**Air-driven sprue gripper, in a narrow and a wide version**

**Who needs it**
- Builders of take-out robots for injection moulding machines. They buy on yearly contracts and offer both versions on the same arm.
- The gripper enters the open mould, bites the sprue or runner, pulls it out and drops it.

**Targets**
- Grip: 95 N at the middle of the jaw faces at 6 bar, on sprues 1 to 8 mm thick
- Payload: 1 kg of runner
- Opening at the jaw tips: at least 20 mm; shut within 0.15 s
- Gripping face: narrow at least 20 x 25 mm; wide at least 35 x 25 mm, reaching 24 mm or more to one side
- Mass: 360 g each
- Room in every jaw position, without fittings: 180 mm long, 60 mm across the jaws' motion, 35 mm deep (wide version 50 mm)
- Life: 10 million cycles, with oiling allowed
- It must always open again on air alone

**Loads and surroundings**
- Air at 2.5 to 8 bar, proof 12 bar; 5 to 60 °C
- Knocks at the middle of a jaw face: 200 N sideways, 100 N square to it

**Must fit**
- Tool frame: four M5 screws, 30 x 16 mm apart
- M5 air fittings for 4 mm tube
- 4 mm round cylinder switches, adjustable by the user
- Light-sensor bracket near the jaws: four M5 screws, 27 x 14 mm apart
- Wide version: a part sensor's 3 mm feeler, passing through a jaw

**Volume and cost**
- 3,000 a year of each version
- Factory cost up to 70 euros each

**Maker**
- A pneumatics firm with turning, milling, press work, assembly and leak testing. Its suppliers cover mouldings, forgings, castings, extrusions, springs, sheet metal, heat treatment, grinding and coating.

**Design reasoning**

## The 8 mm sprue sets the force

The jaws stand furthest apart on the thickest sprue, so a mechanism that gains force as it shuts is weakest there. With the pad's middle 25.75 mm above the jaw's pivot, 95 N needs 2.4 N m per jaw after friction. Two faces at 95 N and a friction of 0.3 hold 57 N, against 10 N for the runner's weight.

The other load cases are:
- 8 bar with the jaws hard shut
- a sprue that meets one jaw first
- the two knocks
- 12 bar in the cylinder

## Getting that force into 35 mm of depth

| Choice | Option | At the brief's limits | Result |
|---|---|---|---|
| Drive | Piston straight onto 18 mm jaw arms | Bore 25 gives 295 N: 147 x 18 / 25.75 = 103 N, with 8% left for all friction. Bore 32 with 2.5 mm walls is 37 mm deep | Loses |
| Drive | Wedge between the jaw tails, spring return | The wedge only spreads the tails. A spring must open the jaws, where the brief wants air alone, and it also takes force from the grip | Loses |
| Drive | Two pairs of toggle links | Bore 20 gives 188 N and 119 N at the pad before friction | Chosen |
| Frame | Body extended and slotted for the linkage | A 20 mm slot in 25 mm wastes four-fifths of that length, and the posts must be threaded through afterwards | Loses |
| Frame | Aluminium side plates | About 39 g lighter, but at the hardest grip on the pad's middle the post holes see 90 MPa, close to aluminium's fatigue strength of about 95 MPa. Steel bushes 9 mm across would ease that, but leave only 2.5 mm of aluminium above them | Loses |
| Frame | Steel side plates | Same 90 MPa, against mild steel's yield of 235 MPa; grips in the wide pad's low outer corner load the holes harder and call for a stronger steel, below. Heavier, so a window of 16 x 21 mm takes 6.5 g out of each | Chosen |

Bore 16 would give only 76 N at the pad. Bore 20 leaves 2.5 mm walls in a body 25 mm deep.

## A toggle that can't jam

The piston pushes a crosshead. Links 11 mm long spread the jaws' 28 mm tails, and the one crosshead keeps both jaws in step. A stroke of 12 mm swings each jaw 19°.

The pads meet with the links 13° short of straight. Greased 4 mm pins resist over only about 3° (0.15 x 4 / 11 rad), so the return stroke, 158 N at 6 bar, frees them. If teeth wear, a washer on the piston meets the bore's floor 1 mm further on, with the links still 8 to 9° short.

That last position gives the largest loads at 8 bar. Half the thrust is 126 N, so each link pair carries 126 / sin 8.7° = 830 N, and each jaw sees about 21 N m before friction.

## When a sprue meets one jaw first

One link pair then takes the whole 251 N. If the sprue is met 1 mm off the middle, the links stand at 27° and push the crosshead sideways with 251 / tan 27° = 490 N. The rod needs two bearings well apart: a bush in the body's upper end and a guide ring at the piston's foot, about 31 mm apart there.

- Ring: (490 x 28 - 251 x 11) / 31 = 355 N, or 4.4 MPa on 20 x 4 mm
- Bush: 845 N, or 8.8 MPa on 8 x 12 mm
- Rod: 355 x 31 / 50 = 220 MPa, which calls for drawn bar

## Two sets of jaws on one linkage

Only the jaws differ between the versions. The narrow pad is 25 x 30.5 mm and symmetrical, so one casting serves both sides. The wide pads are 36 x 28.2 mm, reach 25 mm to one side and need a right and a left jaw. A 4 mm slot passes the feeler. All pads have teeth 0.8 mm high and a groove for a runner lying across.

The cost aim decides the process: milling a hundred or more teeth per pad would dominate the price, so the jaws are investment cast. The wide tail is the more loaded: 21 x 20/28 = 15 N m on a section of 8.1 x 6.2 mm gives about 220 MPa. The 1.5 mm wall round the pivot is estimated at about twice that, and is still to be tested.

## Pieces

| Piece | Material | Process |
|---|---|---|
| Body | Aluminium 6063-T6 | Extruded with switch grooves, sawn, bored and milled, anodised |
| Side plates | Mild steel S235, until a stronger steel is chosen | Stamped, reamed, tapped, nickel plated |
| Jaws | 42CrMo4 | Investment cast, bores finished, hardened, plated |
| Links | C45 | Blanked and pierced in one stroke, hardened |
| Link pins | C45 | Cold-headed, journal hardened and ground, ends riveted |
| Crosshead | C45 | Milled from flat bar, hardened, honed |
| Pivot posts | 16MnCr5 | Turned, case-hardened, ground |
| Centre post | Aluminium 6061-T6 | Turned from hexagon bar |
| Piston, rear cap | Aluminium 6061-T6 | Turned |
| Piston rod | Stainless 303 | Turned, ground centreless |

Stamping gives every link the same pitch, so the pads close parallel. The extrusion brings the four switch grooves at no machining cost. Its narrow sides are milled back by 4.5 mm, except round the ports and the mounting threads, which saves 23 g.

## Ports, seals and what is bought

Both M5 ports are on one narrow side, so the two tubes run together. The lower one shuts the jaws. Each ends in a 2 mm orifice, and the piston's seal never crosses one. A split magnet ring on the piston works the switches, whose cables leave along the grooves.

Bought parts are the bush, guide ring, U-cup, three O-rings, magnet ring, two polyurethane washers, circlip and screws, and the non-return valve for the robot's arm. The O-rings of piston and cap enter over one 20° lead-in.

## Assembly and service

1. Press the bush into the body and snap in the rod seal.
2. Press the pivot posts into the back plate, add the centre post and screw the plate to the body.
3. Grease the link pins, rivet the linkage as a unit and lower it over the greased posts. Fit the front plate.
4. Fit the piston's rings and washer, and screw the rod to it with high-strength threadlocker. Slide both in from below and turn the rod into the crosshead by the piston screw's socket.
5. Fit the cap, with its O-ring and washer, and the circlip. Test at 12 bar.

To change the rod seal, take out the cap and rod from below. Plates, linkage and bush stay in place. The six toggle joints are oiled through the open sides.

## Check against the brief

- **Grip, 95 N:** to be tested. It is 119 N before friction on 8 mm, and an estimated 98 N after. Thinner sprues get more.
- **Payload, 1 kg:** met at 6 bar, with 57 N of hold against 10 N at a friction of 0.3. The robot's jerks and 2.5 bar are to be tested.
- **Opening, 20 mm:** met, about 25 mm between the top teeth of the wide jaws and 26 mm on the narrow.
- **Shut in 0.15 s:** to be tested; 12 mm at the planned 120 mm/s takes 0.1 s.
- **Gripping faces:** met, 25 x 30.5 mm and 36 x 28.2 mm, the wide one reaching 25 mm.
- **Mass, 360 g:** met on the narrow version, 350 g. The wide one is 359 g, but the wider neck, below, is likely to take more than the 1 g left, so it counts as missed: what has to come off for the neck must be worked out with it. With solid plates, a body 36 mm wide all along and pads 40 mm wide, the two would be 386 g and 403 g; the windows save 13 g, the body's sides 23 g and the shorter pads 8 g. The finished mass is still to be checked.
- **Room:** met, 159.4 mm long, 53.8 mm across with the jaws shut, 29.4 mm deep (wide 39.7 mm).
- **Life, 10 million cycles:** missed by estimate where the wide jaw pinches thin work in one corner at 8 bar, below; all else is to be tested. That goes first for the post hole in the nearer plate when the wide pad grips at its outer end at 8 bar: (21,000 / 24.6 x 36.25 / 22.5 + 415) / 9.1 = 197 MPa, where mild steel yields at 235 MPa.
- **Opens on air alone:** to be tested at 2.5 bar. By sums friction holds the links only within 3° of straight; they stop at 13° as built, and at 8 to 9° with worn teeth.
- **Air and proof pressure:** met by sums, 5.5 MPa in the cylinder wall beside the switch grooves at 12 bar; every gripper is tested.
- **5 to 60 °C:** met by the choice of seals and plastics: NBR and acetal serve to about 100 °C, polyurethane to about 80 °C, and all three to well below 0 °C.
- **Knocks:** met, about 60 MPa in the wide jaw's neck and 90 MPa in the plates beside the sensor bracket's holes under 200 N sideways, less under 100 N square to the face. The tool frame's screws each see 200 x 111 / (2 x 16) = 690 N, well under their preload of about 2,500 N.
- **Interfaces:** met in size, with M5 threads 30 x 16 mm apart for the tool frame and 27 x 14 mm for the sensor bracket, M5 ports, 4.2 mm grooves for the switches and a 4 mm slot for the 3 mm feeler. Both sets of screws have limits that the buyer has still to accept, below.
- **Cost:** not costed; that has to be done before release, at 3,000 a year of each version and against 70 euros. Cast jaws, extruded grooves and shared parts serve it; the valve and the milling of the body's narrow sides add to it.

Weak spots, all still open:
- The mounting threads have walls of 0.4 and 0.5 mm beside them. Screws may go 7.5 mm deep and take 2.5 N m, or M4 bolts pass right through. The buyer has still to be asked whether the tool frame can keep to that.
- Sensor-bracket screws may stand at most 2 mm into the gap between the plates, as longer ones foul the linkage. This limit, too, needs the buyer's answer.
- Nothing in the gripper itself holds the sprue if the air fails. Each is therefore sold with a non-return valve for the robot's arm, which traps the air in the lower port's tube until the upper port's tube pilots it open, and must be chosen with a hand release for service. That it still opens on 2.5 bar has to be tested.
- On the wide jaw, work under 2 mm pinched only in the outer corner below the groove at 8 bar is estimated to pass the fatigue limit. The jaw's neck, which this grip twists, must be made wider; the width has to be worked out and adds a little weight. The same grip, 13 mm above the pivot, loads the post hole in the nearer plate with up to (21,000 / 13 x 36.25 / 22.5 + 415) / 9.1 = 330 MPa, past mild steel's yield, so the plates need a stronger steel too, still to be chosen. Until both are done jobs mustn't be set up to grip there.

The wider neck and the plates' stronger steel are still to be put into the model that follows, and the valve's make is still to be settled by its test on 2.5 bar: no release without them.

design.py (build123d, millimetres) builds the pieces and their assembly, and ends with product, the parts list, where each made piece names the folder of its shop programs. Its other words: bodies: what moves as one, the first standing still; flexible: thin and springy; show: about six seconds of the product at work; stands: false if it is held, hung or bolted down; mounted: what a wall, door or bench holds; set: formed after fitting; yearly: how many are made in a year; spec: the ratings, loads, sizes and flows of such a product.

FILE: design.py
"""Pneumatic toggle sprue gripper, bore 20, in its narrow-jaw and its wide-jaw version."""
from functools import cache
from math import acos, asin, atan2, cos, degrees, hypot, pi, radians, sin, sqrt, tan

from build123d import *


# ---- Threads: major diameter, pitch
M4, M4_PITCH = 4, 0.7
M5, M5_PITCH = 5, 0.8
M5_CORE = M5 - M5_PITCH
M4_CORE = M4 - M4_PITCH
EDGE = 0.3  # lead-in of small holes and shaft ends
RUN = 0.04  # play of a running fit, off the shaft
DEBURR = 0.15  # the mouth of a thread in a thin wall or plate

# ---- Body
BODY_W, BODY_T, BODY_H, BODY_R = 36, 25, 74, 0.5
STEP_Z = 64.8
LAND_X, LANDS = 13.5, ((-1, 10.5, 53), (1, 20, 45))  # to save mass, the narrow sides are milled back to LAND_X below and above these heights
SLOT_D, SLOT_MOUTH, SLOT_SINK = 4.2, 3, 2.3  # C-slot for 4 mm round cylinder switches
SLOT_X = 10
MOUNT_X, MOUNT_ZS = 15, (24.5, 40.5)  # M5 in thin walls: screws go 7.5 deep and take 2.5 N m at most; M4 bolts pass right through
MOUNT_DEPTH = 10
PORT_ZS = (16, 47.5)  # M5 x 0.8 air ports: the lower shuts the jaws, the upper opens them
PORT_FULL_THREAD, ORIFICE_D = 4.5, 2  # ISO 16030, for the 4 mm stud of a fitting
PORT_THREAD = PORT_FULL_THREAD + 2 * M5_PITCH  # with the tap's lead
PORT_DEPTH = PORT_THREAD + 1.5 * M5_PITCH
FIX_X, FIX_Z = 7.75, 70.5
BORE_D, BORE_TOP = 20, 50  # H8
BORE_LEAD_ANGLE, BORE_LEAD_R = 20, 1  # ISO 3601-2 lead-in for the O-rings of piston and cap, rounded into the bore
CAP_SEAT_D, CAP_SEAT_TOP, LEAD_ANGLE = 21, 4.5, 30  # wider than both O-rings, which pass the circlip's groove untouched
CLIP_GROOVE_D, CLIP_GROOVE_W, CLIP_Z = 22, 1.1, 1.6  # DIN 472 for a bore of 21
GLAND_D, GLAND_W = 12, 3.5  # the rod seal's groove
GLAND_LIP_D, GLAND_LIP_H = 10.6, 1.5  # with the rod out, the seal is hooked out over this low lip and the bush stays in
BUSH_SEAT_D, BUSH_SEAT_CONE, ROD_HOLE_D = 10, 118, 8.4  # H7; the lip and a cone guide the bush in
BUSH_SEAT_DRILL, BUSH_RUN_OUT = 9.8, 0.5  # the reamer stops short of the floor
BORE_EDGE = 0.5

# ---- Side plate
PLATE_T, PLATE_Z, PLATE_H, PLATE_R_TOP, PLATE_R_LOW = 2.5, 65, 60, 8.5, 3
PLATE_ROLL = 0.4  # the blanked edge is rounded on the outer face
WINDOW_W, WINDOW_H, WINDOW_R = 16, 21, 3  # between the sensor bracket's holes, to save mass
PIVOT_X, PIVOT_Z, CENTRE_Z = 6.25, 118, 107
EXTRA_X, EXTRA_ZS = 13.5, (81.5, 95.5)  # M5 holes for a light sensor bracket; its screws may stand 2 into the gap at most
SINK_D, SINK_HOLE_D = 10.4, 7  # 90 deg seat for DIN 7991 M5
GAP = BODY_T - 2 * PLATE_T

# ---- Posts
POST_D, SPIGOT_D, SPIGOT_L, POST_THREAD = 7.5, 5.7, 2.2, 10
SPIGOT_PRESS, SPIGOT_PLAY = 0.03, 0.06  # tight in the back plate, against turning; free in the plated front one
POCKET_D, POCKET_W = 7, 4  # holds the pivot's grease
CENTRE_POST_D = 10  # it bears round the plates' holes, and backs up the tails 4 deg past open
CENTRE_HEX_L = 5  # a hexagon of that width, behind the tails, holds it against its screws
PILOT_HOLE_D, PILOT_PLAY, PILOT_L, PILOT_SINK_D = 8, 0.1, 0.6, 7.1  # its pilots stay 0.25 clear of the screws' heads

# ---- Toggle
TAIL_L, TAIL_ANGLE = 28, 33.5  # pivot to knuckle; off the cylinder's axis when shut
LINK_L, LINK_T, LINK_EYE_D, LINK_WAIST = 11, 1.5, 10.4, 7.6
PIN_D, PIN_END_D, PIN_L = 4, 3.2, 10.8
PIN_HEAD_D, PIN_HEAD_H, PIN_HEAD_R = 4.4, 0.8, 0.7
PIN_END_PLAY = 0.15  # of the ends in the links, until riveting swells them
CROSS_L, CROSS_W, CROSS_H, CROSS_PIN_X, CROSS_BEVEL = 32, 10.5, 7, 11, 1

# ---- Jaws: X from the pivot toward the back of the pad, Z up the pad, as they stand when shut
BOSS_D, BOSS_L, BOSS_PROUD, EYE_D = 10.5, GAP - 0.2, 0.1, 8.5
TAIL_ROOT_L = 8  # over this length the tail's inner flank widens to the whole boss, so that its thin wall has no notch
TAIL_INSIDE = (3.2, 2.4)  # from the tail's centre line to its inner edge, below that root and at the eye
PAD_ROOT, PAD_BACK, TOOTH_H, TOOTH_TIP, TOOTH_GAP = 10.5, -1.5, 0.8, 0.3, 0.1
PAD_FACE = TOOTH_H - PIVOT_X  # the tips of the teeth meet in the middle plane
PAD_CORE = (PAD_FACE + PAD_BACK) / 2
RIB_BACK, RIB_R, TERRACE_BACK, TERRACE_R = 0.2, 1.5, -1, 0.3
GROOVE_D, CAST_R, BLEND_R, HUB_BLEND_R = 4, 0.6, 0.5, 0.8
NARROW_W, NARROW_TIP, NARROW_R_TIP, NARROW_R_ROOT = 25, 41, 4.5, 3
NARROW_RIB_W, NARROW_RIB_TIP, NARROW_TERRACE_W, NARROW_TERRACE_TIP = 10.5, 39.1, 12.5, 40
NARROW_TAIL_WS, NARROW_KNEE, NARROW_GROOVE_Z = (8.2, 6.2), 17, 18.2
NARROW_PITCH, NARROW_ROW, NARROW_FIRST_ROW, NARROW_ROWS_ABOVE, NARROW_ROWS_BELOW = 2.5, 2, 2.7, 10, 3  # the tip keeps a plain land
WIDE_NEAR, WIDE_FAR, WIDE_TIP, WIDE_R = -11, 25, 38.7, 3.5
WIDE_RIB_W, WIDE_RIB_TIP, WIDE_RAMP, WIDE_TERRACE_W, WIDE_TERRACE_TIP = 9, 37.3, 2, 12, 37.7
WIDE_NECK_W, WIDE_TAIL_WS, WIDE_KNEE, WIDE_GROOVE_Z = 6.5, (6.2, 6.2), 19.5, 17
NECK_BLEND_R = 1.2  # under the wide pad, whose overhang twists the neck
WIDE_PITCH, WIDE_ROW = 4, 1.6
CROSS_RIB_ZS, FEELER_ZS, FEELER_W = (22, 29), (21, 34.5), 4

# ---- Inside the cylinder
ROD_D, ROD_L, STUD_L, STUD_RELIEF_D, STUD_RELIEF_L = 8, 47.6, CROSS_H, 3.9, 1.3
ROD_THREAD, ROD_DRILL, ROD_LEAD = 11, 13.5, 0.8
PISTON_D, PISTON_H, PISTON_WEB, PISTON_Z = 19.7, 17.5, 11, 18  # PISTON_Z: its underside when open
PISTON_RIM_H, PISTON_BOSS_D = 16.5, 15  # the rim leaves the upper port open
GUIDE_BORE, GUIDE_H, GUIDE_Z, GUIDE_PLAY, GUIDE_SPLIT = 17, 4, 1.4, 0.08, 1  # the rod's second bearing
SEAT_RING, SEAT_GROOVE_D, SEAT_GROOVE_W, SEAT_GROOVE_Z = (8, 1), 9.6, 1.3, 12.5  # shuts the way through the screw's hole
PISTON_RING, PISTON_GROOVE_D, PISTON_GROOVE_W, PISTON_GROOVE_Z = (16, 2), 16.6, 2.65, 7
MAGNET_D, MAGNET_BORE, MAGNET_H, MAGNET_Z, MAGNET_SPLIT = 19.4, 14, 4, 11, 0.6
RING_GROOVE_W = 4.15  # for the guide ring and the magnet
PISTON_SCREW_L, PISTON_SCREW_SINK, M5_CLEAR = 20, 0.2, 5.5
CAP_RING, CAP_GROOVE_D, CAP_GROOVE_W, CAP_GROOVE_Z = (17, 1.5), 17.6, 2, 3.5
CAP_PLUG_TOP = 8  # the plug carries the O-ring in the bore, and ends below the lower port
CAP_PLAY, CAP_END_PLAY, CAP_BOSS_D, CAP_RECESS_D, CAP_RECESS_H = 0.08, 0.15, 17, 13, 11
BUMPER_D, BUMPER_BORE, BUMPER_T = 14, 10, 1.5  # half of the piston stays open to the air while it lies on one
BARB_D, BARB_H, BARB_NECK, BARB_EDGE = 10.6, 1, 0.5, 0.2  # a bumper is stretched over this bead

# ---- Bought parts
BUSH_L, BUSH_LEAD, BUSH_PRESS = 12, 0.7, 0.04  # ISO 3547
SEAL_H, SEAL_LIP, SEAL_LIP_Z, SEAL_HEEL, SEAL_VEE = 3, 0.2, 0.5, 0.1, (1, 1.5)
CLIP_T, CLIP_BAND, CLIP_OFFSET, CLIP_LUG_D, CLIP_EYE_D, CLIP_MOUTH = 1, 1.9, 0.5, 3.6, 2, 20  # DIN 472, mouth in degrees
FLAT_SCREW_L, FLAT_HEAD_D, FLAT_RIM, FLAT_KEY, FLAT_SOCKET = 10, 9.7, 0.35, 3, 2.3  # DIN 7991 M5
BUTTON_SCREW_L, BUTTON_HEAD_D, BUTTON_HEAD_H, BUTTON_RIM = 8, 7.6, 2.2, 0.35  # ISO 7380 M4
BUTTON_TOP_D, BUTTON_DOME_R, BUTTON_KEY, BUTTON_SOCKET = 3.1, 4.4, 2.5, 1.6
SCREW_POINT, SOCKET_MOUTH = 0.5, 1.2  # the chamfer of a socket, over the width of its key

NARROW_PLACE, NARROW_OPEN = Location((-31, 0, 0), (0, 0, 40)), 15
WIDE_PLACE, WIDE_OPEN = Location((31.5, -4, 0), (0, 0, 28)), 18

# ---- Sizes that follow
ON_BASE = (Align.CENTER, Align.CENTER, Align.MIN)
KNUCKLE = (TAIL_L * sin(radians(TAIL_ANGLE)), -TAIL_L * cos(radians(TAIL_ANGLE)))
JAW_HUBS = [((0, 0), BOSS_D, BOSS_L, POST_D), (KNUCKLE, EYE_D, CROSS_W, PIN_D)]  # (x, z), outside, length, bore
PAD_MIDDLE = (PAD_ROOT + NARROW_TIP) / 2
GLAND_Z = BORE_TOP + GLAND_LIP_H
BUSH_Z = GLAND_Z + GLAND_W
BUSH_TOP = BUSH_Z + BUSH_L
LEAD_H = (CAP_SEAT_D - BORE_D) / 2 / tan(radians(BORE_LEAD_ANGLE))
CAP_Z = CLIP_Z + CLIP_T
CAP_D, CAP_H = CAP_SEAT_D - CAP_PLAY, PISTON_Z - BUMPER_T - CAP_Z
CAP_LAND = CAP_SEAT_TOP - CAP_Z - CAP_END_PLAY
PISTON_SINK_D = FLAT_HEAD_D + 2 * (FLAT_RIM + PISTON_SCREW_SINK)
PISTON_GROOVES = [(MAGNET_BORE, MAGNET_Z, RING_GROOVE_W), (PISTON_GROOVE_D, PISTON_GROOVE_Z, PISTON_GROOVE_W), (GUIDE_BORE, GUIDE_Z, RING_GROOVE_W)]
ROD_RISE = PISTON_WEB + ROD_L + CROSS_H / 2  # the piston's underside to the crosshead's pins
PLATE_FIXES, PLATE_CENTRE = [(-FIX_X, FIX_Z), (FIX_X, FIX_Z)], (0, CENTRE_Z)
PLATE_SINKS = [*PLATE_FIXES, PLATE_CENTRE]
PLATE_PIVOTS = [(-PIVOT_X, PIVOT_Z), (PIVOT_X, PIVOT_Z)]
PLATE_EXTRAS = [(s * EXTRA_X, z) for z in EXTRA_ZS for s in (-1, 1)]
MOUNTS = [(s * MOUNT_X, z) for z in MOUNT_ZS for s in (-1, 1)]


def toggle(swing):
    """With the jaws open by swing: the knuckle's x and z, and the height of the crosshead's pins."""
    tail = radians(TAIL_ANGLE - swing)
    x, z = PIVOT_X + TAIL_L * sin(tail), PIVOT_Z - TAIL_L * cos(tail)
    return x, z, z - sqrt(LINK_L**2 - (x - CROSS_PIN_X) ** 2)


def lift(swing):
    """How far the piston stands off its bumper."""
    return toggle(swing)[2] - ROD_RISE - PISTON_Z


def link_slope(swing):
    """The links' angle off the straight line that they would make at dead centre."""
    x, z, low = toggle(swing)
    return degrees(atan2(z - low, x - CROSS_PIN_X))


def full_swing():
    """How far each jaw is open with the piston on the rear bumper."""
    across, down = CROSS_PIN_X - PIVOT_X, PIVOT_Z - PISTON_Z - ROD_RISE
    span = hypot(across, down)
    return TAIL_ANGLE - degrees(atan2(across, down) + acos((TAIL_L**2 + span**2 - LINK_L**2) / (2 * TAIL_L * span)))


# The pads meet after a stroke of 12, with the links 13 deg short of straight. If play, wear or low teeth let the piston go on,
# its front bumper meets the bore's floor 1 further up, at 8 deg: the toggle can't reach dead centre and jam.
# A sprue that meets one jaw first pushes the crosshead sideways, with 490 N at worst (8 bar, 1 off the middle). The bush and
# the guide ring, 31 apart there, take it as a pair: 850 N or 9 MPa on the bush, 360 N or 4.5 MPa on the ring.
STROKE, SWING = lift(0), full_swing()


def turned(outline, mode=Mode.ADD):
    """Revolves an outline of (radius, height) about Z."""
    with BuildSketch(Plane.XZ) as half:
        Polygon(*outline, align=None)
    return revolve(half.sketch, Axis.Z, mode=mode)


def body_section():
    """The extrusion, with a switch groove to each side of both wide faces."""
    with BuildSketch() as section:
        RectangleRounded(BODY_W, BODY_T, BODY_R)
        with GridLocations(2 * SLOT_X, BODY_T - 2 * SLOT_SINK, 2, 2):
            Circle(SLOT_D / 2, mode=Mode.SUBTRACT)
        with GridLocations(2 * SLOT_X, BODY_T, 2, 2):
            Rectangle(SLOT_MOUTH, 2 * SLOT_SINK, mode=Mode.SUBTRACT)
    return section.sketch


def make_body():
    with BuildPart() as body:
        extrude(body_section(), BODY_H)
        with Locations(*[(0, s * BODY_T / 2, STEP_Z) for s in (-1, 1)]):
            Box(BODY_W, 2 * PLATE_T, BODY_H, align=ON_BASE, mode=Mode.SUBTRACT)
        # The narrow sides, but for the lands round the ports and the mounting threads
        with Locations(*[(side * (LAND_X + BODY_W / 2), 0, z) for side, low, high in LANDS for z in (low - BODY_H, high)]):
            Box(BODY_W, 2 * BODY_T, BODY_H, align=ON_BASE, mode=Mode.SUBTRACT)
        # Cap seat, bore, the gland's lip, bush seat and rod hole, from below, each with its lead-in
        cap, bore, lip, bush, drill, rod = (d / 2 for d in (CAP_SEAT_D, BORE_D, GLAND_LIP_D, BUSH_SEAT_D, BUSH_SEAT_DRILL, ROD_HOLE_D))
        slope = tan(radians(LEAD_ANGLE))
        turned([(0, 0), (cap + BORE_EDGE, 0), (cap, BORE_EDGE / slope), (cap, CAP_SEAT_TOP), (bore, CAP_SEAT_TOP + LEAD_H),
                (bore, BORE_TOP), (lip + BORE_EDGE, BORE_TOP), (lip, BORE_TOP + BORE_EDGE / slope), (lip, BUSH_Z),
                (bush, BUSH_Z + (lip - bush) / tan(radians(BUSH_SEAT_CONE / 2))), (bush, BUSH_TOP - BUSH_RUN_OUT),
                (drill, BUSH_TOP - BUSH_RUN_OUT), (drill, BUSH_TOP), (rod, BUSH_TOP), (rod, BODY_H - EDGE), (rod + EDGE, BODY_H), (0, BODY_H)], Mode.SUBTRACT)
        fillet(body.edges().filter_by(GeomType.CIRCLE).sort_by_distance((0, 0, CAP_SEAT_TOP + LEAD_H))[0], BORE_LEAD_R)
        # Grooves for the circlip and the rod seal
        for d, z, width in ((CLIP_GROOVE_D, CLIP_Z, CLIP_GROOVE_W), (GLAND_D, GLAND_Z, GLAND_W)):
            with Locations((0, 0, z)):
                Cylinder(d / 2, width, align=ON_BASE, mode=Mode.SUBTRACT)
        # Mounting threads and the threads of the plates' screws, in both wide faces
        for side in (-1, 1):
            with Locations(*[Plane((x, side * BODY_T / 2, z), z_dir=(0, side, 0)) for x, z in MOUNTS]):
                Hole(M5_CORE / 2, BODY_T / 2)
                CounterSinkHole(M5 / 2, M5 / 2 + DEBURR, MOUNT_DEPTH, 90)
            with Locations(*[Plane((s * FIX_X, side * GAP / 2, FIX_Z), z_dir=(0, side, 0)) for s in (-1, 1)]):
                CounterSinkHole(M5 / 2, M5 / 2 + EDGE, GAP / 2, 90)
        with Locations(*[Plane((-BODY_W / 2, 0, z), z_dir=(-1, 0, 0)) for z in PORT_ZS]):
            CounterSinkHole(M5 / 2, M5 / 2 + EDGE, PORT_THREAD, 90)
            Hole(M5_CORE / 2, PORT_DEPTH)
            Hole(ORIFICE_D / 2, BODY_W / 2)
    return body.part


def make_side_plate():
    """Lies flat, outer face up, Y as high as on the gripper."""
    with BuildPart() as plate:
        with BuildSketch() as outline:
            with Locations((0, PLATE_Z + PLATE_H / 2)):
                Rectangle(BODY_W, PLATE_H)
            fillet(outline.vertices().group_by(Axis.Y)[-1], PLATE_R_TOP)
            fillet(outline.vertices().group_by(Axis.Y)[0], PLATE_R_LOW)
            with Locations((0, sum(EXTRA_ZS) / 2)):
                RectangleRounded(WINDOW_W, WINDOW_H, WINDOW_R, mode=Mode.SUBTRACT)
        extrude(amount=PLATE_T)
        fillet(plate.edges().group_by(Axis.Z)[-1], PLATE_ROLL)
        with Locations(*[(x, y, PLATE_T) for x, y in PLATE_FIXES]):
            CounterSinkHole(SINK_HOLE_D / 2, SINK_D / 2, counter_sink_angle=90)
        with Locations((*PLATE_CENTRE, PLATE_T)):
            CounterSinkHole(PILOT_HOLE_D / 2, SINK_D / 2, counter_sink_angle=90)
        with Locations(*[Plane((x, y, 0), z_dir=(0, 0, -1)) for x, y in PLATE_PIVOTS]):
            CounterSinkHole(SPIGOT_D / 2, SPIGOT_D / 2 + EDGE, counter_sink_angle=90)
        with Locations(*[(x, y, PLATE_T) for x, y in PLATE_EXTRAS]):
            CounterSinkHole(M5 / 2, M5 / 2 + DEBURR, counter_sink_angle=90)
    return plate.part


def pyramid(base):
    """One tooth, from the corners (y, z) of its base."""
    reach = max(abs(y) for y, _ in base)
    with BuildPart() as tooth:
        for x, size in ((0, 1 - TOOTH_GAP / 2 / reach), (-TOOTH_H, TOOTH_TIP / 2 / reach)):
            with BuildSketch(Plane.YZ.offset(x)):
                Polygon(*[(y * size, z * size) for y, z in base], align=None)
        loft(ruled=True)
    return tooth.part


def pad_layer(near, far, tip, r_tip, r_root, groove_z, x0, x1):
    """The pad from x0 to x1, with the cross groove that takes a thin runner."""
    with BuildPart() as pad:
        with BuildSketch(Plane.YZ.offset(x0)) as outline:
            with Locations((near, PAD_ROOT)):
                Rectangle(far - near, tip - PAD_ROOT, align=Align.MIN)
            fillet(outline.vertices().group_by(Axis.Y)[-1], r_tip)
            fillet(outline.vertices().group_by(Axis.Y)[0], r_root)
        extrude(amount=x1 - x0)
        fillet(pad.faces().sort_by(Axis.X)[-1].edges(), CAST_R)
        with BuildSketch(Plane.XZ):
            with Locations((-PIVOT_X, groove_z)):
                Circle(GROOVE_D / 2)
        extrude(amount=far - near, both=True, mode=Mode.SUBTRACT)
    return pad.part


def teeth(base, spots, room):
    """Teeth on the pad's face, trimmed to its edges, groove and slot."""
    tooth = pyramid(base)
    with BuildPart() as field:
        with Locations(*[(PAD_FACE, y, z) for y, z in spots]):
            add(tooth)
        add(room, mode=Mode.INTERSECT)
    return field.part


def rib(width, tip, back, edge):
    """A flat rib up the back of the pad, round at its end."""
    with BuildPart() as strip:
        with BuildSketch(Plane.YZ.offset(PAD_CORE)) as outline:
            with Locations((0, PAD_ROOT)):
                Rectangle(width, tip - PAD_ROOT, align=(Align.CENTER, Align.MIN))
            fillet(outline.vertices().group_by(Axis.Y)[-1], RIB_R)
        extrude(amount=back - PAD_CORE)
        fillet(strip.faces().sort_by(Axis.X)[-1].edges().group_by(Axis.Z)[1:], edge)
    return strip.part


def rib_section(plane, width, foot):
    """Across a rib that stands on a face at foot, rounded on top and blended at its root; the plane's X is the jaw's."""
    toe = width / 2 + BLEND_R
    with BuildSketch(plane) as section:
        with Locations((PAD_CORE, 0)):
            Rectangle(RIB_BACK - PAD_CORE, width, align=(Align.MIN, Align.CENTER))
        fillet(section.vertices().group_by(Axis.X)[-1], CAST_R)
        with Locations((PAD_CORE, 0)):
            Rectangle(foot + BLEND_R - PAD_CORE, 2 * toe, align=(Align.MIN, Align.CENTER))
        with Locations((foot + BLEND_R, -toe), (foot + BLEND_R, toe)):
            Circle(BLEND_R, mode=Mode.SUBTRACT)
    return section.sketch


def hub_root(arm, x, z, outside, length):
    """The edges at which tail and neck meet a hub."""
    return [edge for edge in arm.edges()
            if all(abs(hypot(p.X - x, p.Z - z) - outside / 2) < 0.001 and abs(p.Y) < length / 2 - EDGE for p in edge.positions([0, 0.5, 1]))]


def neck_side(knee, front):
    """The neck's back runs from the boss to the rib at the knee; its inner face meets the pad at front."""
    boss = BOSS_D / 2 - BOSS_PROUD
    lean = asin(boss / hypot(RIB_BACK, knee)) - atan2(RIB_BACK, knee)
    with BuildSketch(Plane.XZ) as side:
        Polygon((-boss, 0), (boss * cos(lean), boss * sin(lean)), (RIB_BACK, knee), (PAD_CORE, knee), (front, PAD_ROOT), align=None)
    return side.sketch


def neck_blends():
    """Rounds the inside corners between the wide jaw's neck and its pad: along the long rib, and under the pad's edge."""
    toe, foot = WIDE_NECK_W / 2 + BLEND_R, PAD_ROOT - NECK_BLEND_R
    with BuildPart() as blends:
        with BuildSketch(Plane.XY.offset(foot)) as section:
            with Locations((PAD_FACE, 0)):
                Rectangle(RIB_BACK - PAD_FACE, WIDE_RIB_W, align=(Align.MIN, Align.CENTER))
                fillet(section.vertices().group_by(Axis.X)[-1], CAST_R)
                Rectangle(RIB_BACK + BLEND_R - PAD_FACE, 2 * toe, align=(Align.MIN, Align.CENTER))
            with Locations((RIB_BACK + BLEND_R, -toe), (RIB_BACK + BLEND_R, toe)):
                Circle(BLEND_R, mode=Mode.SUBTRACT)
        extrude(amount=WIDE_KNEE - foot)
        with BuildSketch(Plane.YZ):
            with Locations(*[(s * (WIDE_NECK_W + WIDE_RIB_W) / 2, PAD_ROOT / 2) for s in (-1, 1)]):
                RectangleRounded(WIDE_RIB_W, PAD_ROOT, NECK_BLEND_R)
        extrude(amount=PIVOT_X, both=True, mode=Mode.SUBTRACT)
        extrude(neck_side(WIDE_KNEE, PAD_FACE), WIDE_RIB_W, both=True, mode=Mode.INTERSECT)
    return blends.part


def lever(neck_w, tail_ws, knee, front=BOSS_PROUD - BOSS_D / 2):
    """Tail, neck, boss and eye, blended and bored."""
    boss, eye = BOSS_D / 2 - BOSS_PROUD, EYE_D / 2 - BOSS_PROUD
    with BuildPart() as neck:
        extrude(neck_side(knee, front), neck_w / 2, both=True)
        fillet(neck.edges().sort_by(SortBy.LENGTH)[-2:], CAST_R)
    with BuildPart() as arm:
        for along, inner in zip((0, TAIL_ROOT_L, TAIL_L), (boss, *TAIL_INSIDE)):
            outer, width = (start + (end - start) * along / TAIL_L for start, end in ((boss, eye), tail_ws))
            with BuildSketch(Plane.XY.rotated((0, -TAIL_ANGLE, 0)).offset(-along)):
                with Locations(((outer - inner) / 2, 0)):
                    RectangleRounded(outer + inner, width, CAST_R)
        loft(ruled=True)
        add(neck.part)
        for (x, z), outside, length, bore in JAW_HUBS:
            with Locations((x, 0, z)):
                Cylinder(outside / 2, length, rotation=(90, 0, 0))
            fillet(hub_root(arm, x, z, outside, length), HUB_BLEND_R)
            with Locations(*[Plane((x, s * length / 2, z), z_dir=(0, s, 0)) for s in (-1, 1)]):
                CounterSinkHole(bore / 2, bore / 2 + EDGE, length / 2, 90)
    return arm.part


def make_narrow_jaw():
    pad = (-NARROW_W / 2, NARROW_W / 2, NARROW_TIP, NARROW_R_TIP, NARROW_R_ROOT, NARROW_GROOVE_Z)
    y, z = NARROW_PITCH / 2, NARROW_ROW / 2
    rows = [NARROW_GROOVE_Z + way * (NARROW_FIRST_ROW + k * NARROW_ROW) for way, count in ((1, NARROW_ROWS_ABOVE), (-1, NARROW_ROWS_BELOW)) for k in range(count)]
    spots = [((2 * k + 1) * y - NARROW_W / 2, row) for row in rows for k in range(round(NARROW_W / NARROW_PITCH))]
    with BuildPart() as jaw:
        add(rib(NARROW_TERRACE_W, NARROW_TERRACE_TIP, TERRACE_BACK, TERRACE_R))
        add(rib(NARROW_RIB_W, NARROW_RIB_TIP, RIB_BACK, CAST_R))
        terrace = jaw.faces().filter_by(Axis.X).sort_by(Axis.X)[-2]
        root = terrace.edges().filter_by_position(Axis.Y, -NARROW_RIB_W / 2 - EDGE, NARROW_RIB_W / 2 + EDGE)
        fillet(root.filter_by_position(Axis.Z, PAD_ROOT + EDGE, NARROW_RIB_TIP + EDGE), BLEND_R)
        add(pad_layer(*pad, PAD_FACE, PAD_BACK))
        add(lever(NARROW_RIB_W, NARROW_TAIL_WS, NARROW_KNEE))
        add(teeth([(-y, -z), (y, -z), (y, z), (-y, z)], spots, pad_layer(*pad, PAD_FACE - 2 * TOOTH_H, PAD_BACK)))
    return jaw.part


@cache
def make_wide_jaw_right():
    pad = (WIDE_NEAR, WIDE_FAR, WIDE_TIP, WIDE_R, WIDE_R, WIDE_GROOVE_Z)
    y, z = WIDE_PITCH / 2, WIDE_ROW
    rows = [(k, PAD_ROOT + (k + 0.5) * z) for k in range(int((WIDE_TIP - PAD_ROOT) / z))]
    spots = [(WIDE_NEAR + j * y, row) for k, row in rows for j in range(k % 2, round((WIDE_FAR - WIDE_NEAR) / y) + 1, 2) if abs(row - WIDE_GROOVE_Z) > z]
    with BuildPart() as feeler:  # room for the feeler of a part-present sensor
        with BuildSketch(Plane.YZ):
            with Locations((0, sum(FEELER_ZS) / 2)):
                SlotOverall(FEELER_ZS[1] - FEELER_ZS[0], FEELER_W, rotation=90)
        extrude(amount=2 * PIVOT_X, both=True)
    with BuildPart() as room:
        add(pad_layer(*pad, PAD_FACE - 2 * TOOTH_H, PAD_BACK))
        add(feeler.part, mode=Mode.SUBTRACT)
    with BuildPart() as jaw:
        extrude(rib_section(Plane.XY.offset(PAD_ROOT), WIDE_RIB_W, TERRACE_BACK), WIDE_RIB_TIP - PAD_ROOT)
        with BuildSketch(Plane.XZ):  # the long rib runs out in a ramp
            Polygon((RIB_BACK, WIDE_RIB_TIP - WIDE_RAMP), (RIB_BACK, WIDE_RIB_TIP), (TERRACE_BACK, WIDE_RIB_TIP), align=None)
        extrude(amount=WIDE_RIB_W, both=True, mode=Mode.SUBTRACT)
        add(pad_layer(*pad, PAD_FACE, PAD_BACK))
        add(rib(WIDE_TERRACE_W, WIDE_TERRACE_TIP, TERRACE_BACK, TERRACE_R))
        across = Plane((0, 0, sum(CROSS_RIB_ZS) / 2), x_dir=(1, 0, 0), z_dir=(0, 1, 0))
        extrude(rib_section(across, CROSS_RIB_ZS[1] - CROSS_RIB_ZS[0], PAD_BACK), WIDE_FAR, dir=(0, 1, 0))
        add(lever(WIDE_NECK_W, WIDE_TAIL_WS, WIDE_KNEE, PAD_FACE))
        add(neck_blends())
        add(feeler.part, mode=Mode.SUBTRACT)
        add(teeth([(-y, 0), (0, -z), (y, 0), (0, z)], spots, room.part))
    return jaw.part


def make_wide_jaw_left():
    right = make_wide_jaw_right()
    with BuildPart() as jaw:
        mirror(right, about=Plane.XZ)
    return jaw.part


def make_link():
    """Waisted like a chain plate; the waist's arc meets the first eye at x, y."""
    eye, half, waist = LINK_EYE_D / 2, LINK_L / 2, LINK_WAIST / 2
    r = (half**2 + waist**2 - eye**2) / (2 * (eye - waist))
    x, y = half * eye / (eye + r), (waist + r) * eye / (eye + r)
    with BuildPart() as link:
        with BuildSketch():
            with BuildLine():
                ThreePointArc((x, y), (-LINK_EYE_D / 2, 0), (x, -y))
                ThreePointArc((x, -y), (LINK_L / 2, -LINK_WAIST / 2), (LINK_L - x, -y))
                ThreePointArc((LINK_L - x, -y), (LINK_L + LINK_EYE_D / 2, 0), (LINK_L - x, y))
                ThreePointArc((LINK_L - x, y), (LINK_L / 2, LINK_WAIST / 2), (x, y))
            make_face()
            with Locations((0, 0), (LINK_L, 0)):
                Circle(PIN_END_D / 2, mode=Mode.SUBTRACT)
        extrude(amount=LINK_T)
    return link.part


def make_link_pin():
    """A shoulder pin with both ends riveted over."""
    with BuildPart() as pin:
        Cylinder((PIN_D - RUN) / 2, PIN_L / 2, align=ON_BASE)
        Cylinder(PIN_END_D / 2, PIN_L / 2 + LINK_T, align=ON_BASE)
        with Locations((0, 0, PIN_L / 2 + LINK_T)):
            Cylinder(PIN_HEAD_D / 2, PIN_HEAD_H, align=ON_BASE)
        fillet(pin.edges().group_by(Axis.Z)[-1], PIN_HEAD_R)
        mirror(about=Plane.XY)
    return pin.part


def make_crosshead():
    with BuildPart() as block:
        Box(CROSS_L, CROSS_W, CROSS_H)
        chamfer(block.edges().filter_by(Axis.Y).group_by(Axis.Z)[-1], CROSS_BEVEL)
        with Locations(Plane((0, 0, -CROSS_H / 2), z_dir=(0, 0, -1))):
            CounterSinkHole(M5 / 2, M5 / 2 + EDGE, counter_sink_angle=90)
        with Locations(*[Plane((k * CROSS_PIN_X, s * CROSS_W / 2, 0), z_dir=(0, s, 0)) for k in (-1, 1) for s in (-1, 1)]):
            CounterSinkHole(PIN_D / 2, PIN_D / 2 + EDGE, CROSS_W / 2, 90)
    return block.part


def make_pivot_post():
    """Its shoulders space the plates, and its spigots carry the jaw's load into them; the one at -Z is pressed into the back plate."""
    with BuildPart() as post:
        Cylinder((POST_D - RUN) / 2, GAP)
        chamfer(post.edges().filter_by(GeomType.CIRCLE), EDGE / 2)
        turned([(POCKET_D / 2, -POCKET_W / 2), (POST_D, -POCKET_W / 2), (POST_D, POCKET_W / 2), (POCKET_D / 2, POCKET_W / 2)], Mode.SUBTRACT)
        for way, d in ((1, SPIGOT_D - SPIGOT_PLAY), (-1, SPIGOT_D + SPIGOT_PRESS)):
            with Locations(Plane((0, 0, way * GAP / 2), z_dir=(0, 0, way))):
                Cylinder(d / 2, SPIGOT_L, align=ON_BASE)
            chamfer(post.edges().group_by(Axis.Z, reverse=way > 0)[0], EDGE)
            with Locations(Plane((0, 0, way * (GAP / 2 + SPIGOT_L)), z_dir=(0, 0, way))):
                Hole(M4_CORE / 2)
                Hole(M4 / 2, POST_THREAD)
    return post.part


def pilot_outline():
    """(radius, height over the shoulder) of a pilot of the centre post, from its tip down."""
    pilot = (PILOT_HOLE_D - PILOT_PLAY) / 2
    return [(pilot - EDGE / 2, PILOT_L), (pilot, PILOT_L - EDGE), (pilot, 0)]


def make_centre_post():
    """A spacer with a pilot in each plate; its hexagon, at -Z, lies against the back plate."""
    with BuildPart() as post:
        Cylinder((CENTRE_POST_D - PILOT_PLAY) / 2, GAP)
        chamfer(post.edges().group_by(Axis.Z)[-1], EDGE / 2)
        with BuildSketch(Plane.XY.offset(-GAP / 2)):
            RegularPolygon(CENTRE_POST_D / 2, 6, major_radius=False)
        extrude(amount=CENTRE_HEX_L)
        for way in (1, -1):
            turned([(r, way * (GAP / 2 + z)) for r, z in [(0, PILOT_L), *pilot_outline(), (0, 0)]])
        with Locations(*[Plane((0, 0, way * (GAP / 2 + PILOT_L)), z_dir=(0, 0, way)) for way in (1, -1)]):
            CounterSinkHole(M5 / 2, PILOT_SINK_D / 2, GAP, 90)
    return post.part


def rod_outline():
    """(radius, height) from the piston's end up; the taper at the shoulder leads the rod, which is round all over, through its seal."""
    rod, stud, relief, top = (ROD_D - RUN) / 2, M5 / 2, STUD_RELIEF_D / 2, ROD_L + STUD_L
    return [(rod - EDGE, 0), (rod, EDGE), (rod, ROD_L - ROD_LEAD), (rod - EDGE, ROD_L), (relief, ROD_L), (relief, ROD_L + STUD_RELIEF_L),
            (stud, ROD_L + STUD_RELIEF_L), (stud, top - stud + relief), (relief, top)]


def make_piston_rod():
    with BuildPart() as rod:
        turned([(0, 0), *rod_outline(), (0, ROD_L + STUD_L)])
        with Locations(Plane((0, 0, 0), z_dir=(0, 0, -1))):
            CounterSinkHole(M5 / 2, M5 / 2 + EDGE, ROD_THREAD, 90)
            Hole(M5_CORE / 2, ROD_DRILL)
    return rod.part


def barb(z):
    """The spigot for a bumper, on a face at z: a neck, then a bead with its lead-in."""
    neck, bead, top = BUMPER_BORE / 2, BARB_D / 2, z + BARB_H
    turned([(0, z), (neck, z), (neck, z + BARB_NECK), (bead, z + BARB_NECK), (bead, top - BARB_EDGE), (bead - BARB_EDGE, top), (0, top)])


def make_piston():
    with BuildPart() as piston:
        Cylinder(PISTON_D / 2, PISTON_RIM_H, align=ON_BASE)
        chamfer(piston.edges().filter_by(GeomType.CIRCLE), BORE_EDGE)
        Cylinder(PISTON_BOSS_D / 2, PISTON_H, align=ON_BASE)
        for d, z, width in PISTON_GROOVES:
            turned([(d / 2, z), (BORE_D / 2, z), (BORE_D / 2, z + width), (d / 2, z + width)], Mode.SUBTRACT)
        barb(PISTON_H)
        with Locations((0, 0, PISTON_H + BARB_H)):
            CounterSinkHole(ROD_D / 2, ROD_D / 2 + EDGE, PISTON_H + BARB_H - PISTON_WEB, 90)
        with Locations((0, 0, SEAT_GROOVE_Z)):
            Cylinder(SEAT_GROOVE_D / 2, SEAT_GROOVE_W, align=ON_BASE, mode=Mode.SUBTRACT)
        with Locations(Plane((0, 0, 0), z_dir=(0, 0, -1))):
            CounterSinkHole(M5_CLEAR / 2, PISTON_SINK_D / 2, counter_sink_angle=90)
    return piston.part


def cap_outline():
    """(radius, height) from the outer face up; the cone keeps the cap from being pushed into the bore."""
    cap, plug, boss = CAP_D / 2, (BORE_D - CAP_PLAY) / 2, CAP_BOSS_D / 2
    nose = BORE_EDGE / tan(radians(LEAD_ANGLE))
    return [(cap - EDGE, 0), (cap, EDGE), (cap, CAP_LAND), (plug, CAP_LAND + LEAD_H), (plug, CAP_PLUG_TOP - nose),
            (plug - BORE_EDGE, CAP_PLUG_TOP), (boss, CAP_PLUG_TOP), (boss, CAP_H)]


def make_rear_cap():
    with BuildPart() as cap:
        turned([(0, 0), *cap_outline(), (0, CAP_H)])
        barb(CAP_H)
        low, high = CAP_GROOVE_Z, CAP_GROOVE_Z + CAP_GROOVE_W
        turned([(CAP_GROOVE_D / 2, low), (CAP_SEAT_D / 2, low), (CAP_SEAT_D / 2, high), (CAP_GROOVE_D / 2, high)], Mode.SUBTRACT)
        with Locations(Plane((0, 0, 0), z_dir=(0, 0, -1))):
            CounterSinkHole(CAP_RECESS_D / 2, CAP_RECESS_D / 2 + EDGE, CAP_RECESS_H, 90)
    return cap.part


def make_rod_bush():
    with BuildPart() as bush:
        outer = (BUSH_SEAT_D + BUSH_PRESS) / 2
        turned([(0, 0), (outer - EDGE, 0), (outer, BUSH_LEAD), (outer, BUSH_L - BUSH_LEAD), (outer - EDGE, BUSH_L), (0, BUSH_L)])
        with Locations(Plane((0, 0, 0), z_dir=(0, 0, -1)), Plane.XY.offset(BUSH_L)):
            CounterSinkHole(ROD_D / 2, ROD_D / 2 + DEBURR, BUSH_L, 90)
    return bush.part


def make_rod_seal():
    """A U-cup with its lips toward the bore, drawn free."""
    middle, half, (wide, deep) = (GLAND_D + ROD_D) / 4, (GLAND_D - ROD_D) / 4, SEAL_VEE
    heel, lip = half - SEAL_HEEL, half + SEAL_LIP
    with BuildPart() as seal:
        turned([(middle - heel, SEAL_H), (middle - heel, deep), (middle - lip, SEAL_LIP_Z), (middle - heel, 0), (middle - wide / 2, 0), (middle, deep),
                (middle + wide / 2, 0), (middle + heel, 0), (middle + lip, SEAL_LIP_Z), (middle + heel, deep), (middle + heel, SEAL_H)])
    return seal.part


def o_ring(bore, cord):
    with BuildPart() as ring:
        Torus((bore + cord) / 2, cord / 2)
    return ring.part


def make_piston_seal():
    return o_ring(*PISTON_RING)


def make_seat_seal():
    return o_ring(*SEAT_RING)


def make_cap_seal():
    return o_ring(*CAP_RING)


def split_ring(d, bore, height, split):
    with BuildPart() as ring:
        Cylinder(d / 2, height, align=ON_BASE)
        Hole(bore / 2)
        Box(d, split, height, align=(Align.MIN, Align.CENTER, Align.MIN), mode=Mode.SUBTRACT)
    return ring.part


def make_magnet_ring():
    return split_ring(MAGNET_D, MAGNET_BORE, MAGNET_H, MAGNET_SPLIT)


def make_guide_ring():
    return split_ring(BORE_D - GUIDE_PLAY, GUIDE_BORE, GUIDE_H, GUIDE_SPLIT)


def make_bumper():
    with BuildPart() as washer:
        Cylinder(BUMPER_D / 2, BUMPER_T, align=ON_BASE)
        Hole(BUMPER_BORE / 2)
    return washer.part


def make_circlip():
    mouth = CLIP_GROOVE_D * tan(radians(CLIP_MOUTH / 2))
    with BuildPart() as clip:
        with BuildSketch():
            Circle(CLIP_GROOVE_D / 2)
            with Locations((0, -CLIP_OFFSET)):
                Circle(CLIP_GROOVE_D / 2 - CLIP_BAND, mode=Mode.SUBTRACT)
            with PolarLocations((BORE_D - CLIP_LUG_D + CLIP_OFFSET) / 2, 2, 270 - CLIP_MOUTH, 2 * CLIP_MOUTH, endpoint=True):
                Circle(CLIP_LUG_D / 2)
                Circle(CLIP_EYE_D / 2, mode=Mode.SUBTRACT)
            Polygon((0, 0), (-mouth, -CLIP_GROOVE_D), (mouth, -CLIP_GROOVE_D), align=None, mode=Mode.SUBTRACT)
        extrude(amount=CLIP_T)
    return clip.part


def hex_socket(key, depth, top):
    """The room of a socket in a head's face at top, with a chamfered mouth."""
    mouth = SOCKET_MOUTH * key / 2
    with BuildPart() as socket:
        with BuildSketch(Plane.XY.offset(top)):
            RegularPolygon(key / 2, 6, major_radius=False, rotation=30)
        extrude(amount=-depth)
        turned([(0, top), (mouth, top), (0, top - mouth)])
    return socket.part


def flat_screw(length):
    """DIN 7991 M5; the origin is the middle of the head's face."""
    head, shank = FLAT_HEAD_D / 2, M5 / 2
    with BuildPart() as screw:
        turned([(0, 0), (0, -length), (shank - SCREW_POINT, -length), (shank, SCREW_POINT - length),
                (shank, shank - head - FLAT_RIM), (head, -FLAT_RIM), (head, 0)])
        add(hex_socket(FLAT_KEY, FLAT_SOCKET, 0), mode=Mode.SUBTRACT)
    return screw.part


def make_plate_screw():
    return flat_screw(FLAT_SCREW_L)


def make_piston_screw():
    return flat_screw(PISTON_SCREW_L)


def make_pivot_screw():
    head, top, shank, length = BUTTON_HEAD_D / 2, (BUTTON_TOP_D / 2, BUTTON_HEAD_H), M4 / 2, BUTTON_SCREW_L
    with BuildPart() as screw:
        with BuildSketch(Plane.XZ):
            with BuildLine():
                Polyline(top, (0, BUTTON_HEAD_H), (0, -length), (shank - SCREW_POINT, -length), (shank, SCREW_POINT - length),
                         (shank, 0), (head, 0), (head, BUTTON_RIM))
                RadiusArc((head, BUTTON_RIM), top, -BUTTON_DOME_R)
            make_face()
        revolve(axis=Axis.Z)
        add(hex_socket(BUTTON_KEY, BUTTON_SOCKET, BUTTON_HEAD_H), mode=Mode.SUBTRACT)
    return screw.part


# ---- Places. The right and left side of the linkage, and the front and back plate, are half a turn apart.
GRIPPERS = [("narrow", NARROW_PLACE, NARROW_OPEN), ("wide", WIDE_PLACE, WIDE_OPEN)]
HALF_TURNS = [Rot(0, 0, 0), Rot(0, 0, 180)]
FACING = Rot(90, 0, 0)  # a piece's Z toward the front


def fixed(z):
    return [place * Pos(0, 0, z) for _, place, _ in GRIPPERS]


def on_piston(z):
    return [place * Pos(0, 0, PISTON_Z + lift(swing) + z) for _, place, swing in GRIPPERS]


def on_plates(spots, y):
    """Front, then back, of each gripper."""
    return [place * turn * Pos(x, -y, z) * FACING for _, place, _ in GRIPPERS for turn in HALF_TURNS for x, z in spots]


def jaw_places(place, swing):
    return [place * turn * Pos(PIVOT_X, 0, PIVOT_Z) * Rot(0, swing, 0) for turn in HALF_TURNS]


def link_frames():
    """Right, then left, of each gripper: at the crosshead's pin, X toward the knuckle, Z along the pin."""
    frames = []
    for _, place, swing in GRIPPERS:
        frames += [place * turn * Pos(CROSS_PIN_X, 0, toggle(swing)[2]) * FACING * Rot(0, 0, link_slope(swing)) for turn in HALF_TURNS]
    return frames


def thread(male, d, pitch, start, end):
    return {"male": male, "d": d, "pitch": pitch, "from": list(start), "to": list(end)}


def flat_thread(length):
    return [thread(True, M5, M5_PITCH, (0, 0, (M5 - FLAT_HEAD_D) / 2 - FLAT_RIM), (0, 0, -length))]

def gripper(n, jaws):
    """Bodies, joins, joints and order of the n-th gripper; jaws: its right and its left one."""
    name, place, swing = GRIPPERS[n]

    def own(piece, count=1, *which):
        return [f"{piece}-{n * count + k + 1}" for k in which or range(count)]

    def one(piece):
        return own(piece)[0]

    def point(x, y, z):
        return list((place * Pos(x, y, z)).position)

    def way(x, y, z):
        return list(Vector(point(x, y, z)) - place.position)

    def put(copies, direction=None, travel=0):
        return {"put": copies, "from": way(*direction), "travel": travel} if direction else {"put": copies}

    up, down, front, back = (0, 0, 1), (0, 0, -1), (0, -1, 0), (0, 1, 0)
    x, z, low = toggle(swing)
    slide, out = f"{name} piston", lift(swing)
    sides = [("right", 1, 0), ("left", -1, 1)]
    g = {"bodies": {slide: [one(p) for p in ("Piston", "Guide ring", "Piston seal", "Seat seal", "Magnet ring", "Front bumper", "Piston screw", "Piston rod", "Crosshead")]},
         "joins": [[one("Rod bush"), one("Body"), "press"], [one("Rear bumper"), one("Rear cap"), "press"], [one("Front bumper"), one("Piston"), "press"],
                   *[[post, *own("Side plate", 2, 1), "press"] for post in own("Pivot post", 2)]],
         "joints": [{"name": slide, "type": "slide", "on": "frame", "moves": slide, "at": point(0, 0, BORE_TOP), "axis": [0, 0, 1], "range": [-out, STROKE - out]}],
         "loops": []}
    for side, s, k in sides:
        jaw, links = f"{name} {side} jaw", f"{name} {side} links"
        plates, pins = own("Link", 4, 2 * k, 2 * k + 1), own("Link pin", 4, 2 * k, 2 * k + 1)
        g["bodies"] |= {jaw: [jaws[k]], links: plates + pins}
        g["joins"] += [[pin, plate, "stake"] for pin in pins for plate in plates]
        g["joints"] += [{"name": jaw, "type": "hinge", "on": "frame", "moves": jaw, "at": point(s * PIVOT_X, 0, PIVOT_Z), "axis": way(0, s, 0),
                         "range": [-swing, SWING - swing]},
                        {"name": links, "type": "hinge", "on": slide, "moves": links, "at": point(s * CROSS_PIN_X, 0, low), "axis": way(0, s, 0),
                         "range": [link_slope(swing) - link_slope(SWING), link_slope(swing) - link_slope(0)]}]
        g["loops"] += [{"between": [links, jaw], "at": point(s * x, 0, z), "axis": way(0, 1, 0)}]
    g["stops"] = [{"joint": slide, "at": -out, "between": [one("Piston"), one("Rear bumper")]}, {"joint": slide, "at": STROKE - out, "between": jaws}]
    # The cylinder shutting the jaws at 6 bar, and at 8 bar, its highest pressure; opening, it gives 158 and 211 N
    area = pi / 4 * BORE_D**2
    g["drives"] = [{"joint": slide, "by": [one("Body"), one("Piston")], "rated": round(0.6 * area), "peak": round(0.8 * area), "speed": 120, "brake": False}]
    pad = list((jaw_places(place, swing)[0] * Pos(-PIVOT_X, 0, PAD_MIDDLE)).position)
    g["tools"] = [{"on": jaws[0], "at": pad, "payload_kg": 1}]
    g["work"] = [{"drive": slide, "by": "fluid", "out": f"{name} right jaw", "travel": round(SWING), "newtons": 95 * PAD_MIDDLE, "rated": round(0.6 * area)}]
    # The proof pressure, the cylinder at 8 bar, and a knock on a pad along and across the pivots
    g["loads"] = [{"in": one("Body"), "bar": 12}, {"joint": slide, "newtons": round(0.8 * area)},
                  {"on": jaws[0], "newtons": 200, "way": way(*back), "at": pad}, {"on": jaws[0], "newtons": 100, "way": way(1, 0, 0), "at": pad}]
    g["mates"] = [[one("Body"), "M5"]]
    g["flows"] = [{"of": "air", "bar": 6, "in": point(1 - BODY_W / 2, 0, port), "out": point(1 - BORE_D / 2, 0, port), "bore": 1.2} for port in PORT_ZS]
    # Screws take medium threadlocker: M4 at 1.5 N m, M5 at 3 N m, the rod's stud at 1.5 N m. The piston's screw, tightened with
    # the rod in a soft collet, takes the high-strength kind, so that its socket turns the rod into the crosshead and out again.
    # Lithium grease with MoS2 (NLGI 2) goes on the link pins before riveting, on the links' inner faces and on the pivot posts, and
    # fills the posts' pockets; in use the six joints are oiled through the open sides. Bore, rod, seals and guide ring take cylinder grease.
    g["order"] = [
        put([one("Body")], up, 165), put([one("Rod bush")], down, 69), put([one("Rod seal")], down, 57),
        {"group": f"{name} back plate", "steps": [
            put(own("Side plate", 2, 1)), put(own("Pivot post", 2), front, 5), put(own("Pivot screw", 4, 2, 3), back, 10),
            put([one("Centre post")], front, 5), put(own("Plate screw", 6, 5), back, 12)]},
        put([f"@{name} back plate"], back, 26), put(own("Plate screw", 6, 3, 4), back, 12),
        {"group": f"{name} linkage", "steps": [
            put([one("Crosshead")]), put(own("Link pin", 4, 0, 2), front, 15), put(own("Link", 4, 1, 2), back, 5),
            put(own("Link pin", 4, 1, 3), front, 15), put(jaws[:1], front, 42), put(jaws[1:], front, 42), put(own("Link", 4, 0, 3), front, 8)]},
        put([f"@{name} linkage"], front, 42),  # held by its two pads, and lowered over the standing posts
        put(own("Side plate", 2, 0), front, 5), put(own("Plate screw", 6, 0, 1, 2), front, 12), put(own("Pivot screw", 4, 0, 1), front, 10),
        {"group": f"{name} piston and rod", "steps": [
            put([one("Piston")]), put([one("Piston seal")], down, 11), put([one("Seat seal")], up, 8), put([one("Front bumper")], up, 3),
            put([one("Guide ring")], down, 7),
            put([one("Magnet ring")], up, 10),  # opened at its split and wrapped into the groove from the side
            put([one("Piston rod")], up, 9), put([one("Piston screw")], down, 20)]},
        put([f"@{name} piston and rod"], down, 88),  # the linkage holds the crosshead while the stud is screwed in
        {"group": f"{name} cap", "steps": [put([one("Rear cap")]), put([one("Cap seal")], up, 12), put([one("Rear bumper")], up, 3)]},
        put([f"@{name} cap"], down, 20), put([one("Circlip")], down, 5)]
    return g


if __name__ == "__main__":
    body, side_plate, pivot_post, centre_post = make_body(), make_side_plate(), make_pivot_post(), make_centre_post()
    narrow_jaw, wide_jaw_right, wide_jaw_left = make_narrow_jaw(), make_wide_jaw_right(), make_wide_jaw_left()
    link, link_pin, crosshead = make_link(), make_link_pin(), make_crosshead()
    piston, piston_rod, rear_cap = make_piston(), make_piston_rod(), make_rear_cap()
    rod_bush, rod_seal, piston_seal, cap_seal = make_rod_bush(), make_rod_seal(), make_piston_seal(), make_cap_seal()
    seat_seal, magnet_ring, bumper, circlip = make_seat_seal(), make_magnet_ring(), make_bumper(), make_circlip()
    guide_ring, plate_screw, piston_screw, pivot_screw = make_guide_ring(), make_plate_screw(), make_piston_screw(), make_pivot_screw()
    assembly = Compound(children=[
        *[at * body for at in fixed(0)],  # Body
        *[at * rod_seal for at in fixed(BUSH_Z - SEAL_H)],  # Rod seal
        *[at * rod_bush for at in fixed(BUSH_Z)],  # Rod bush
        *[at * rear_cap for at in fixed(CAP_Z)],  # Rear cap
        *[at * cap_seal for at in fixed(CAP_Z + CAP_GROOVE_Z + CAP_GROOVE_W / 2)],  # Cap seal
        *[at * bumper for at in fixed(PISTON_Z - BUMPER_T)],  # Rear bumper
        *[at * circlip for at in fixed(CLIP_Z)],  # Circlip
        *[at * piston for at in on_piston(0)],  # Piston
        *[at * guide_ring for at in on_piston(GUIDE_Z)],  # Guide ring
        *[at * piston_seal for at in on_piston(PISTON_GROOVE_Z + PISTON_GROOVE_W / 2)],  # Piston seal
        *[at * seat_seal for at in on_piston(SEAT_GROOVE_Z + SEAT_GROOVE_W / 2)],  # Seat seal
        *[at * bumper for at in on_piston(PISTON_H)],  # Front bumper
        *[at * magnet_ring for at in on_piston(MAGNET_Z)],  # Magnet ring
        *[at * Rot(180, 0, 0) * piston_screw for at in on_piston(PISTON_SCREW_SINK)],  # Piston screw
        *[at * piston_rod for at in on_piston(PISTON_WEB)],  # Piston rod
        *[at * crosshead for at in on_piston(ROD_RISE)],  # Crosshead
        *[at * Pos(0, 0, z) * link for at in link_frames() for z in (PIN_L / 2, -PIN_L / 2 - LINK_T)],  # Link
        *[at * Pos(x, 0, 0) * link_pin for at in link_frames() for x in (0, LINK_L)],  # Link pin
        *[at * narrow_jaw for at in jaw_places(NARROW_PLACE, NARROW_OPEN)],  # Narrow jaw
        jaw_places(WIDE_PLACE, WIDE_OPEN)[0] * wide_jaw_right,  # Wide jaw right-1
        jaw_places(WIDE_PLACE, WIDE_OPEN)[1] * wide_jaw_left,  # Wide jaw left-1
        *[at * Pos(s * PIVOT_X, 0, 0) * FACING * pivot_post for at in fixed(PIVOT_Z) for s in (1, -1)],  # Pivot post
        *[at * FACING * centre_post for at in fixed(CENTRE_Z)],  # Centre post
        *[at * side_plate for at in on_plates([(0, 0)], GAP / 2)],  # Side plate
        *[at * plate_screw for at in on_plates(PLATE_SINKS, BODY_T / 2)],  # Plate screw
        *[at * pivot_screw for at in on_plates(PLATE_PIVOTS, BODY_T / 2)],  # Pivot screw
    ])


narrow, wide = gripper(0, ["Narrow jaw-1", "Narrow jaw-2"]), gripper(1, ["Wide jaw right-1", "Wide jaw left-1"])
SHUT = {f"{name} piston": STROKE - lift(swing) for name, _, swing in GRIPPERS}
OPEN = {f"{name} piston": -lift(swing) for name, _, swing in GRIPPERS}

# Supply: filtered air at 2.5 to 8 bar from the host robot's 5/2 valve, to the two M5 ports of each body. A non-return valve on the
# robot's arm, sold with each gripper, traps the air in the lower port's tube until the upper port's tube pilots it open.
# There is no electric part: the piston's magnet works switches that the user slides into the grooves, and the host owns the stop circuit.
product = {
    "name": "Pneumatic toggle sprue gripper, narrow-jaw and wide-jaw version",
    "yearly": 3000,  # of each version
    "pieces": {
        "Body": {"folder": "body", "material": "aluminium 6063-T6", "finish": "#e9eae8 anodised aluminium", "threads": [
            thread(False, M5, M5_PITCH, (s * FIX_X, -GAP / 2, FIX_Z), (s * FIX_X, GAP / 2, FIX_Z)) for s in (-1, 1)]},
        "Side plate": {"folder": "side_plate", "material": "mild steel S235", "finish": "#e8e3db nickel"},
        "Narrow jaw": {"folder": "narrow_jaw", "material": "alloy steel 42CrMo4", "finish": "#a49e97 matt nickel"},
        "Wide jaw right": {"folder": "wide_jaw_right", "material": "alloy steel 42CrMo4", "finish": "#a49e97 matt nickel"},
        "Wide jaw left": {"folder": "wide_jaw_left", "material": "alloy steel 42CrMo4", "finish": "#a49e97 matt nickel"},
        "Link": {"folder": "link", "material": "steel C45", "finish": "#6e6a65 nickel"},  # black nickel
        "Link pin": {"folder": "link_pin", "material": "steel C45", "finish": "steel", "set": True},
        "Crosshead": {"folder": "crosshead", "material": "steel C45", "finish": "nickel", "threads": [
            thread(False, M5, M5_PITCH, (0, 0, -CROSS_H / 2), (0, 0, CROSS_H / 2))]},
        "Pivot post": {"folder": "pivot_post", "material": "case-hardening steel 16MnCr5", "finish": "steel"},
        "Centre post": {"folder": "centre_post", "material": "aluminium 6061-T6", "finish": "anodised aluminium"},
        "Piston rod": {"folder": "piston_rod", "material": "stainless steel 303", "finish": "stainless steel", "threads": [
            thread(True, M5, M5_PITCH, (0, 0, ROD_L + STUD_RELIEF_L), (0, 0, ROD_L + STUD_L))]},
        "Piston": {"folder": "piston", "material": "aluminium 6061-T6", "finish": "aluminium"},
        "Rear cap": {"folder": "rear_cap", "material": "aluminium 6061-T6", "finish": "anodised aluminium"},
        "Rod bush": {"bought": "wrapped bush ISO 3547 8x10x12, steel lined with bronze and PTFE", "material": "steel DC01", "finish": "steel"},
        "Guide ring": {"bought": "split piston guide ring 20x17x4 POM", "material": "acetal (POM)", "finish": "white plastic", "flexible": True},
        "Rod seal": {"bought": "pneumatic U-cup rod seal 8x12x3 NBR", "material": "rubber NBR", "finish": "black rubber"},
        "Piston seal": {"bought": "ORING 16x2", "material": "rubber NBR", "finish": "black rubber"},
        "Seat seal": {"bought": "ORING 8x1", "material": "rubber NBR", "finish": "black rubber"},
        "Cap seal": {"bought": "ORING 17x1.5", "material": "rubber NBR", "finish": "black rubber"},
        "Magnet ring": {"bought": "split rubber-bonded magnet ring for a cylinder of bore 20", "material": "rubber NBR", "finish": "dark brown rubber",
                        "grams": 2},  # ferrite powder in NBR
        "Rear bumper": {"bought": "polyurethane buffer washer 14x10x1.5", "material": "TPU", "finish": "yellow plastic"},
        "Front bumper": {"bought": "polyurethane buffer washer 14x10x1.5", "material": "TPU", "finish": "yellow plastic"},
        "Circlip": {"bought": "internal circlip DIN 472 21x1", "material": "spring steel", "finish": "blackened steel", "flexible": True},
        "Plate screw": {"bought": "countersunk socket screw DIN 7991 M5x10", "material": "bolt steel 23MnB4", "finish": "#e0dbd3 nickel", "threads": flat_thread(FLAT_SCREW_L)},
        "Piston screw": {"bought": "countersunk socket screw DIN 7991 M5x20", "material": "bolt steel 23MnB4", "finish": "nickel", "threads": flat_thread(PISTON_SCREW_L)},
        "Pivot screw": {"bought": "ISO7380 M4x8", "material": "bolt steel 23MnB4", "finish": "#e0dbd3 nickel"},
    },
    "bodies": {"frame": ["Body-1", "Body-2"], **narrow["bodies"], **wide["bodies"]},
    **{key: narrow[key] + wide[key] for key in ("joins", "joints", "loops", "stops", "drives", "tools", "order")},
    "show": [{"move": OPEN, "seconds": 0.6}, {"move": SHUT, "seconds": 1.4}, {"move": OPEN, "seconds": 1.4},
             {"move": SHUT, "seconds": 1.2}, {"move": {joint: 0 for joint in OPEN}, "seconds": 1.4}],
    "stands": False,
    "mounted": ["Body-1", "Body-2"],  # each is bolted to its robot's tool frame by four M5 screws
    "spec": {"grams": 2 * 360, **{key: narrow[key] + wide[key] for key in ("work", "loads", "mates", "flows")}},
}
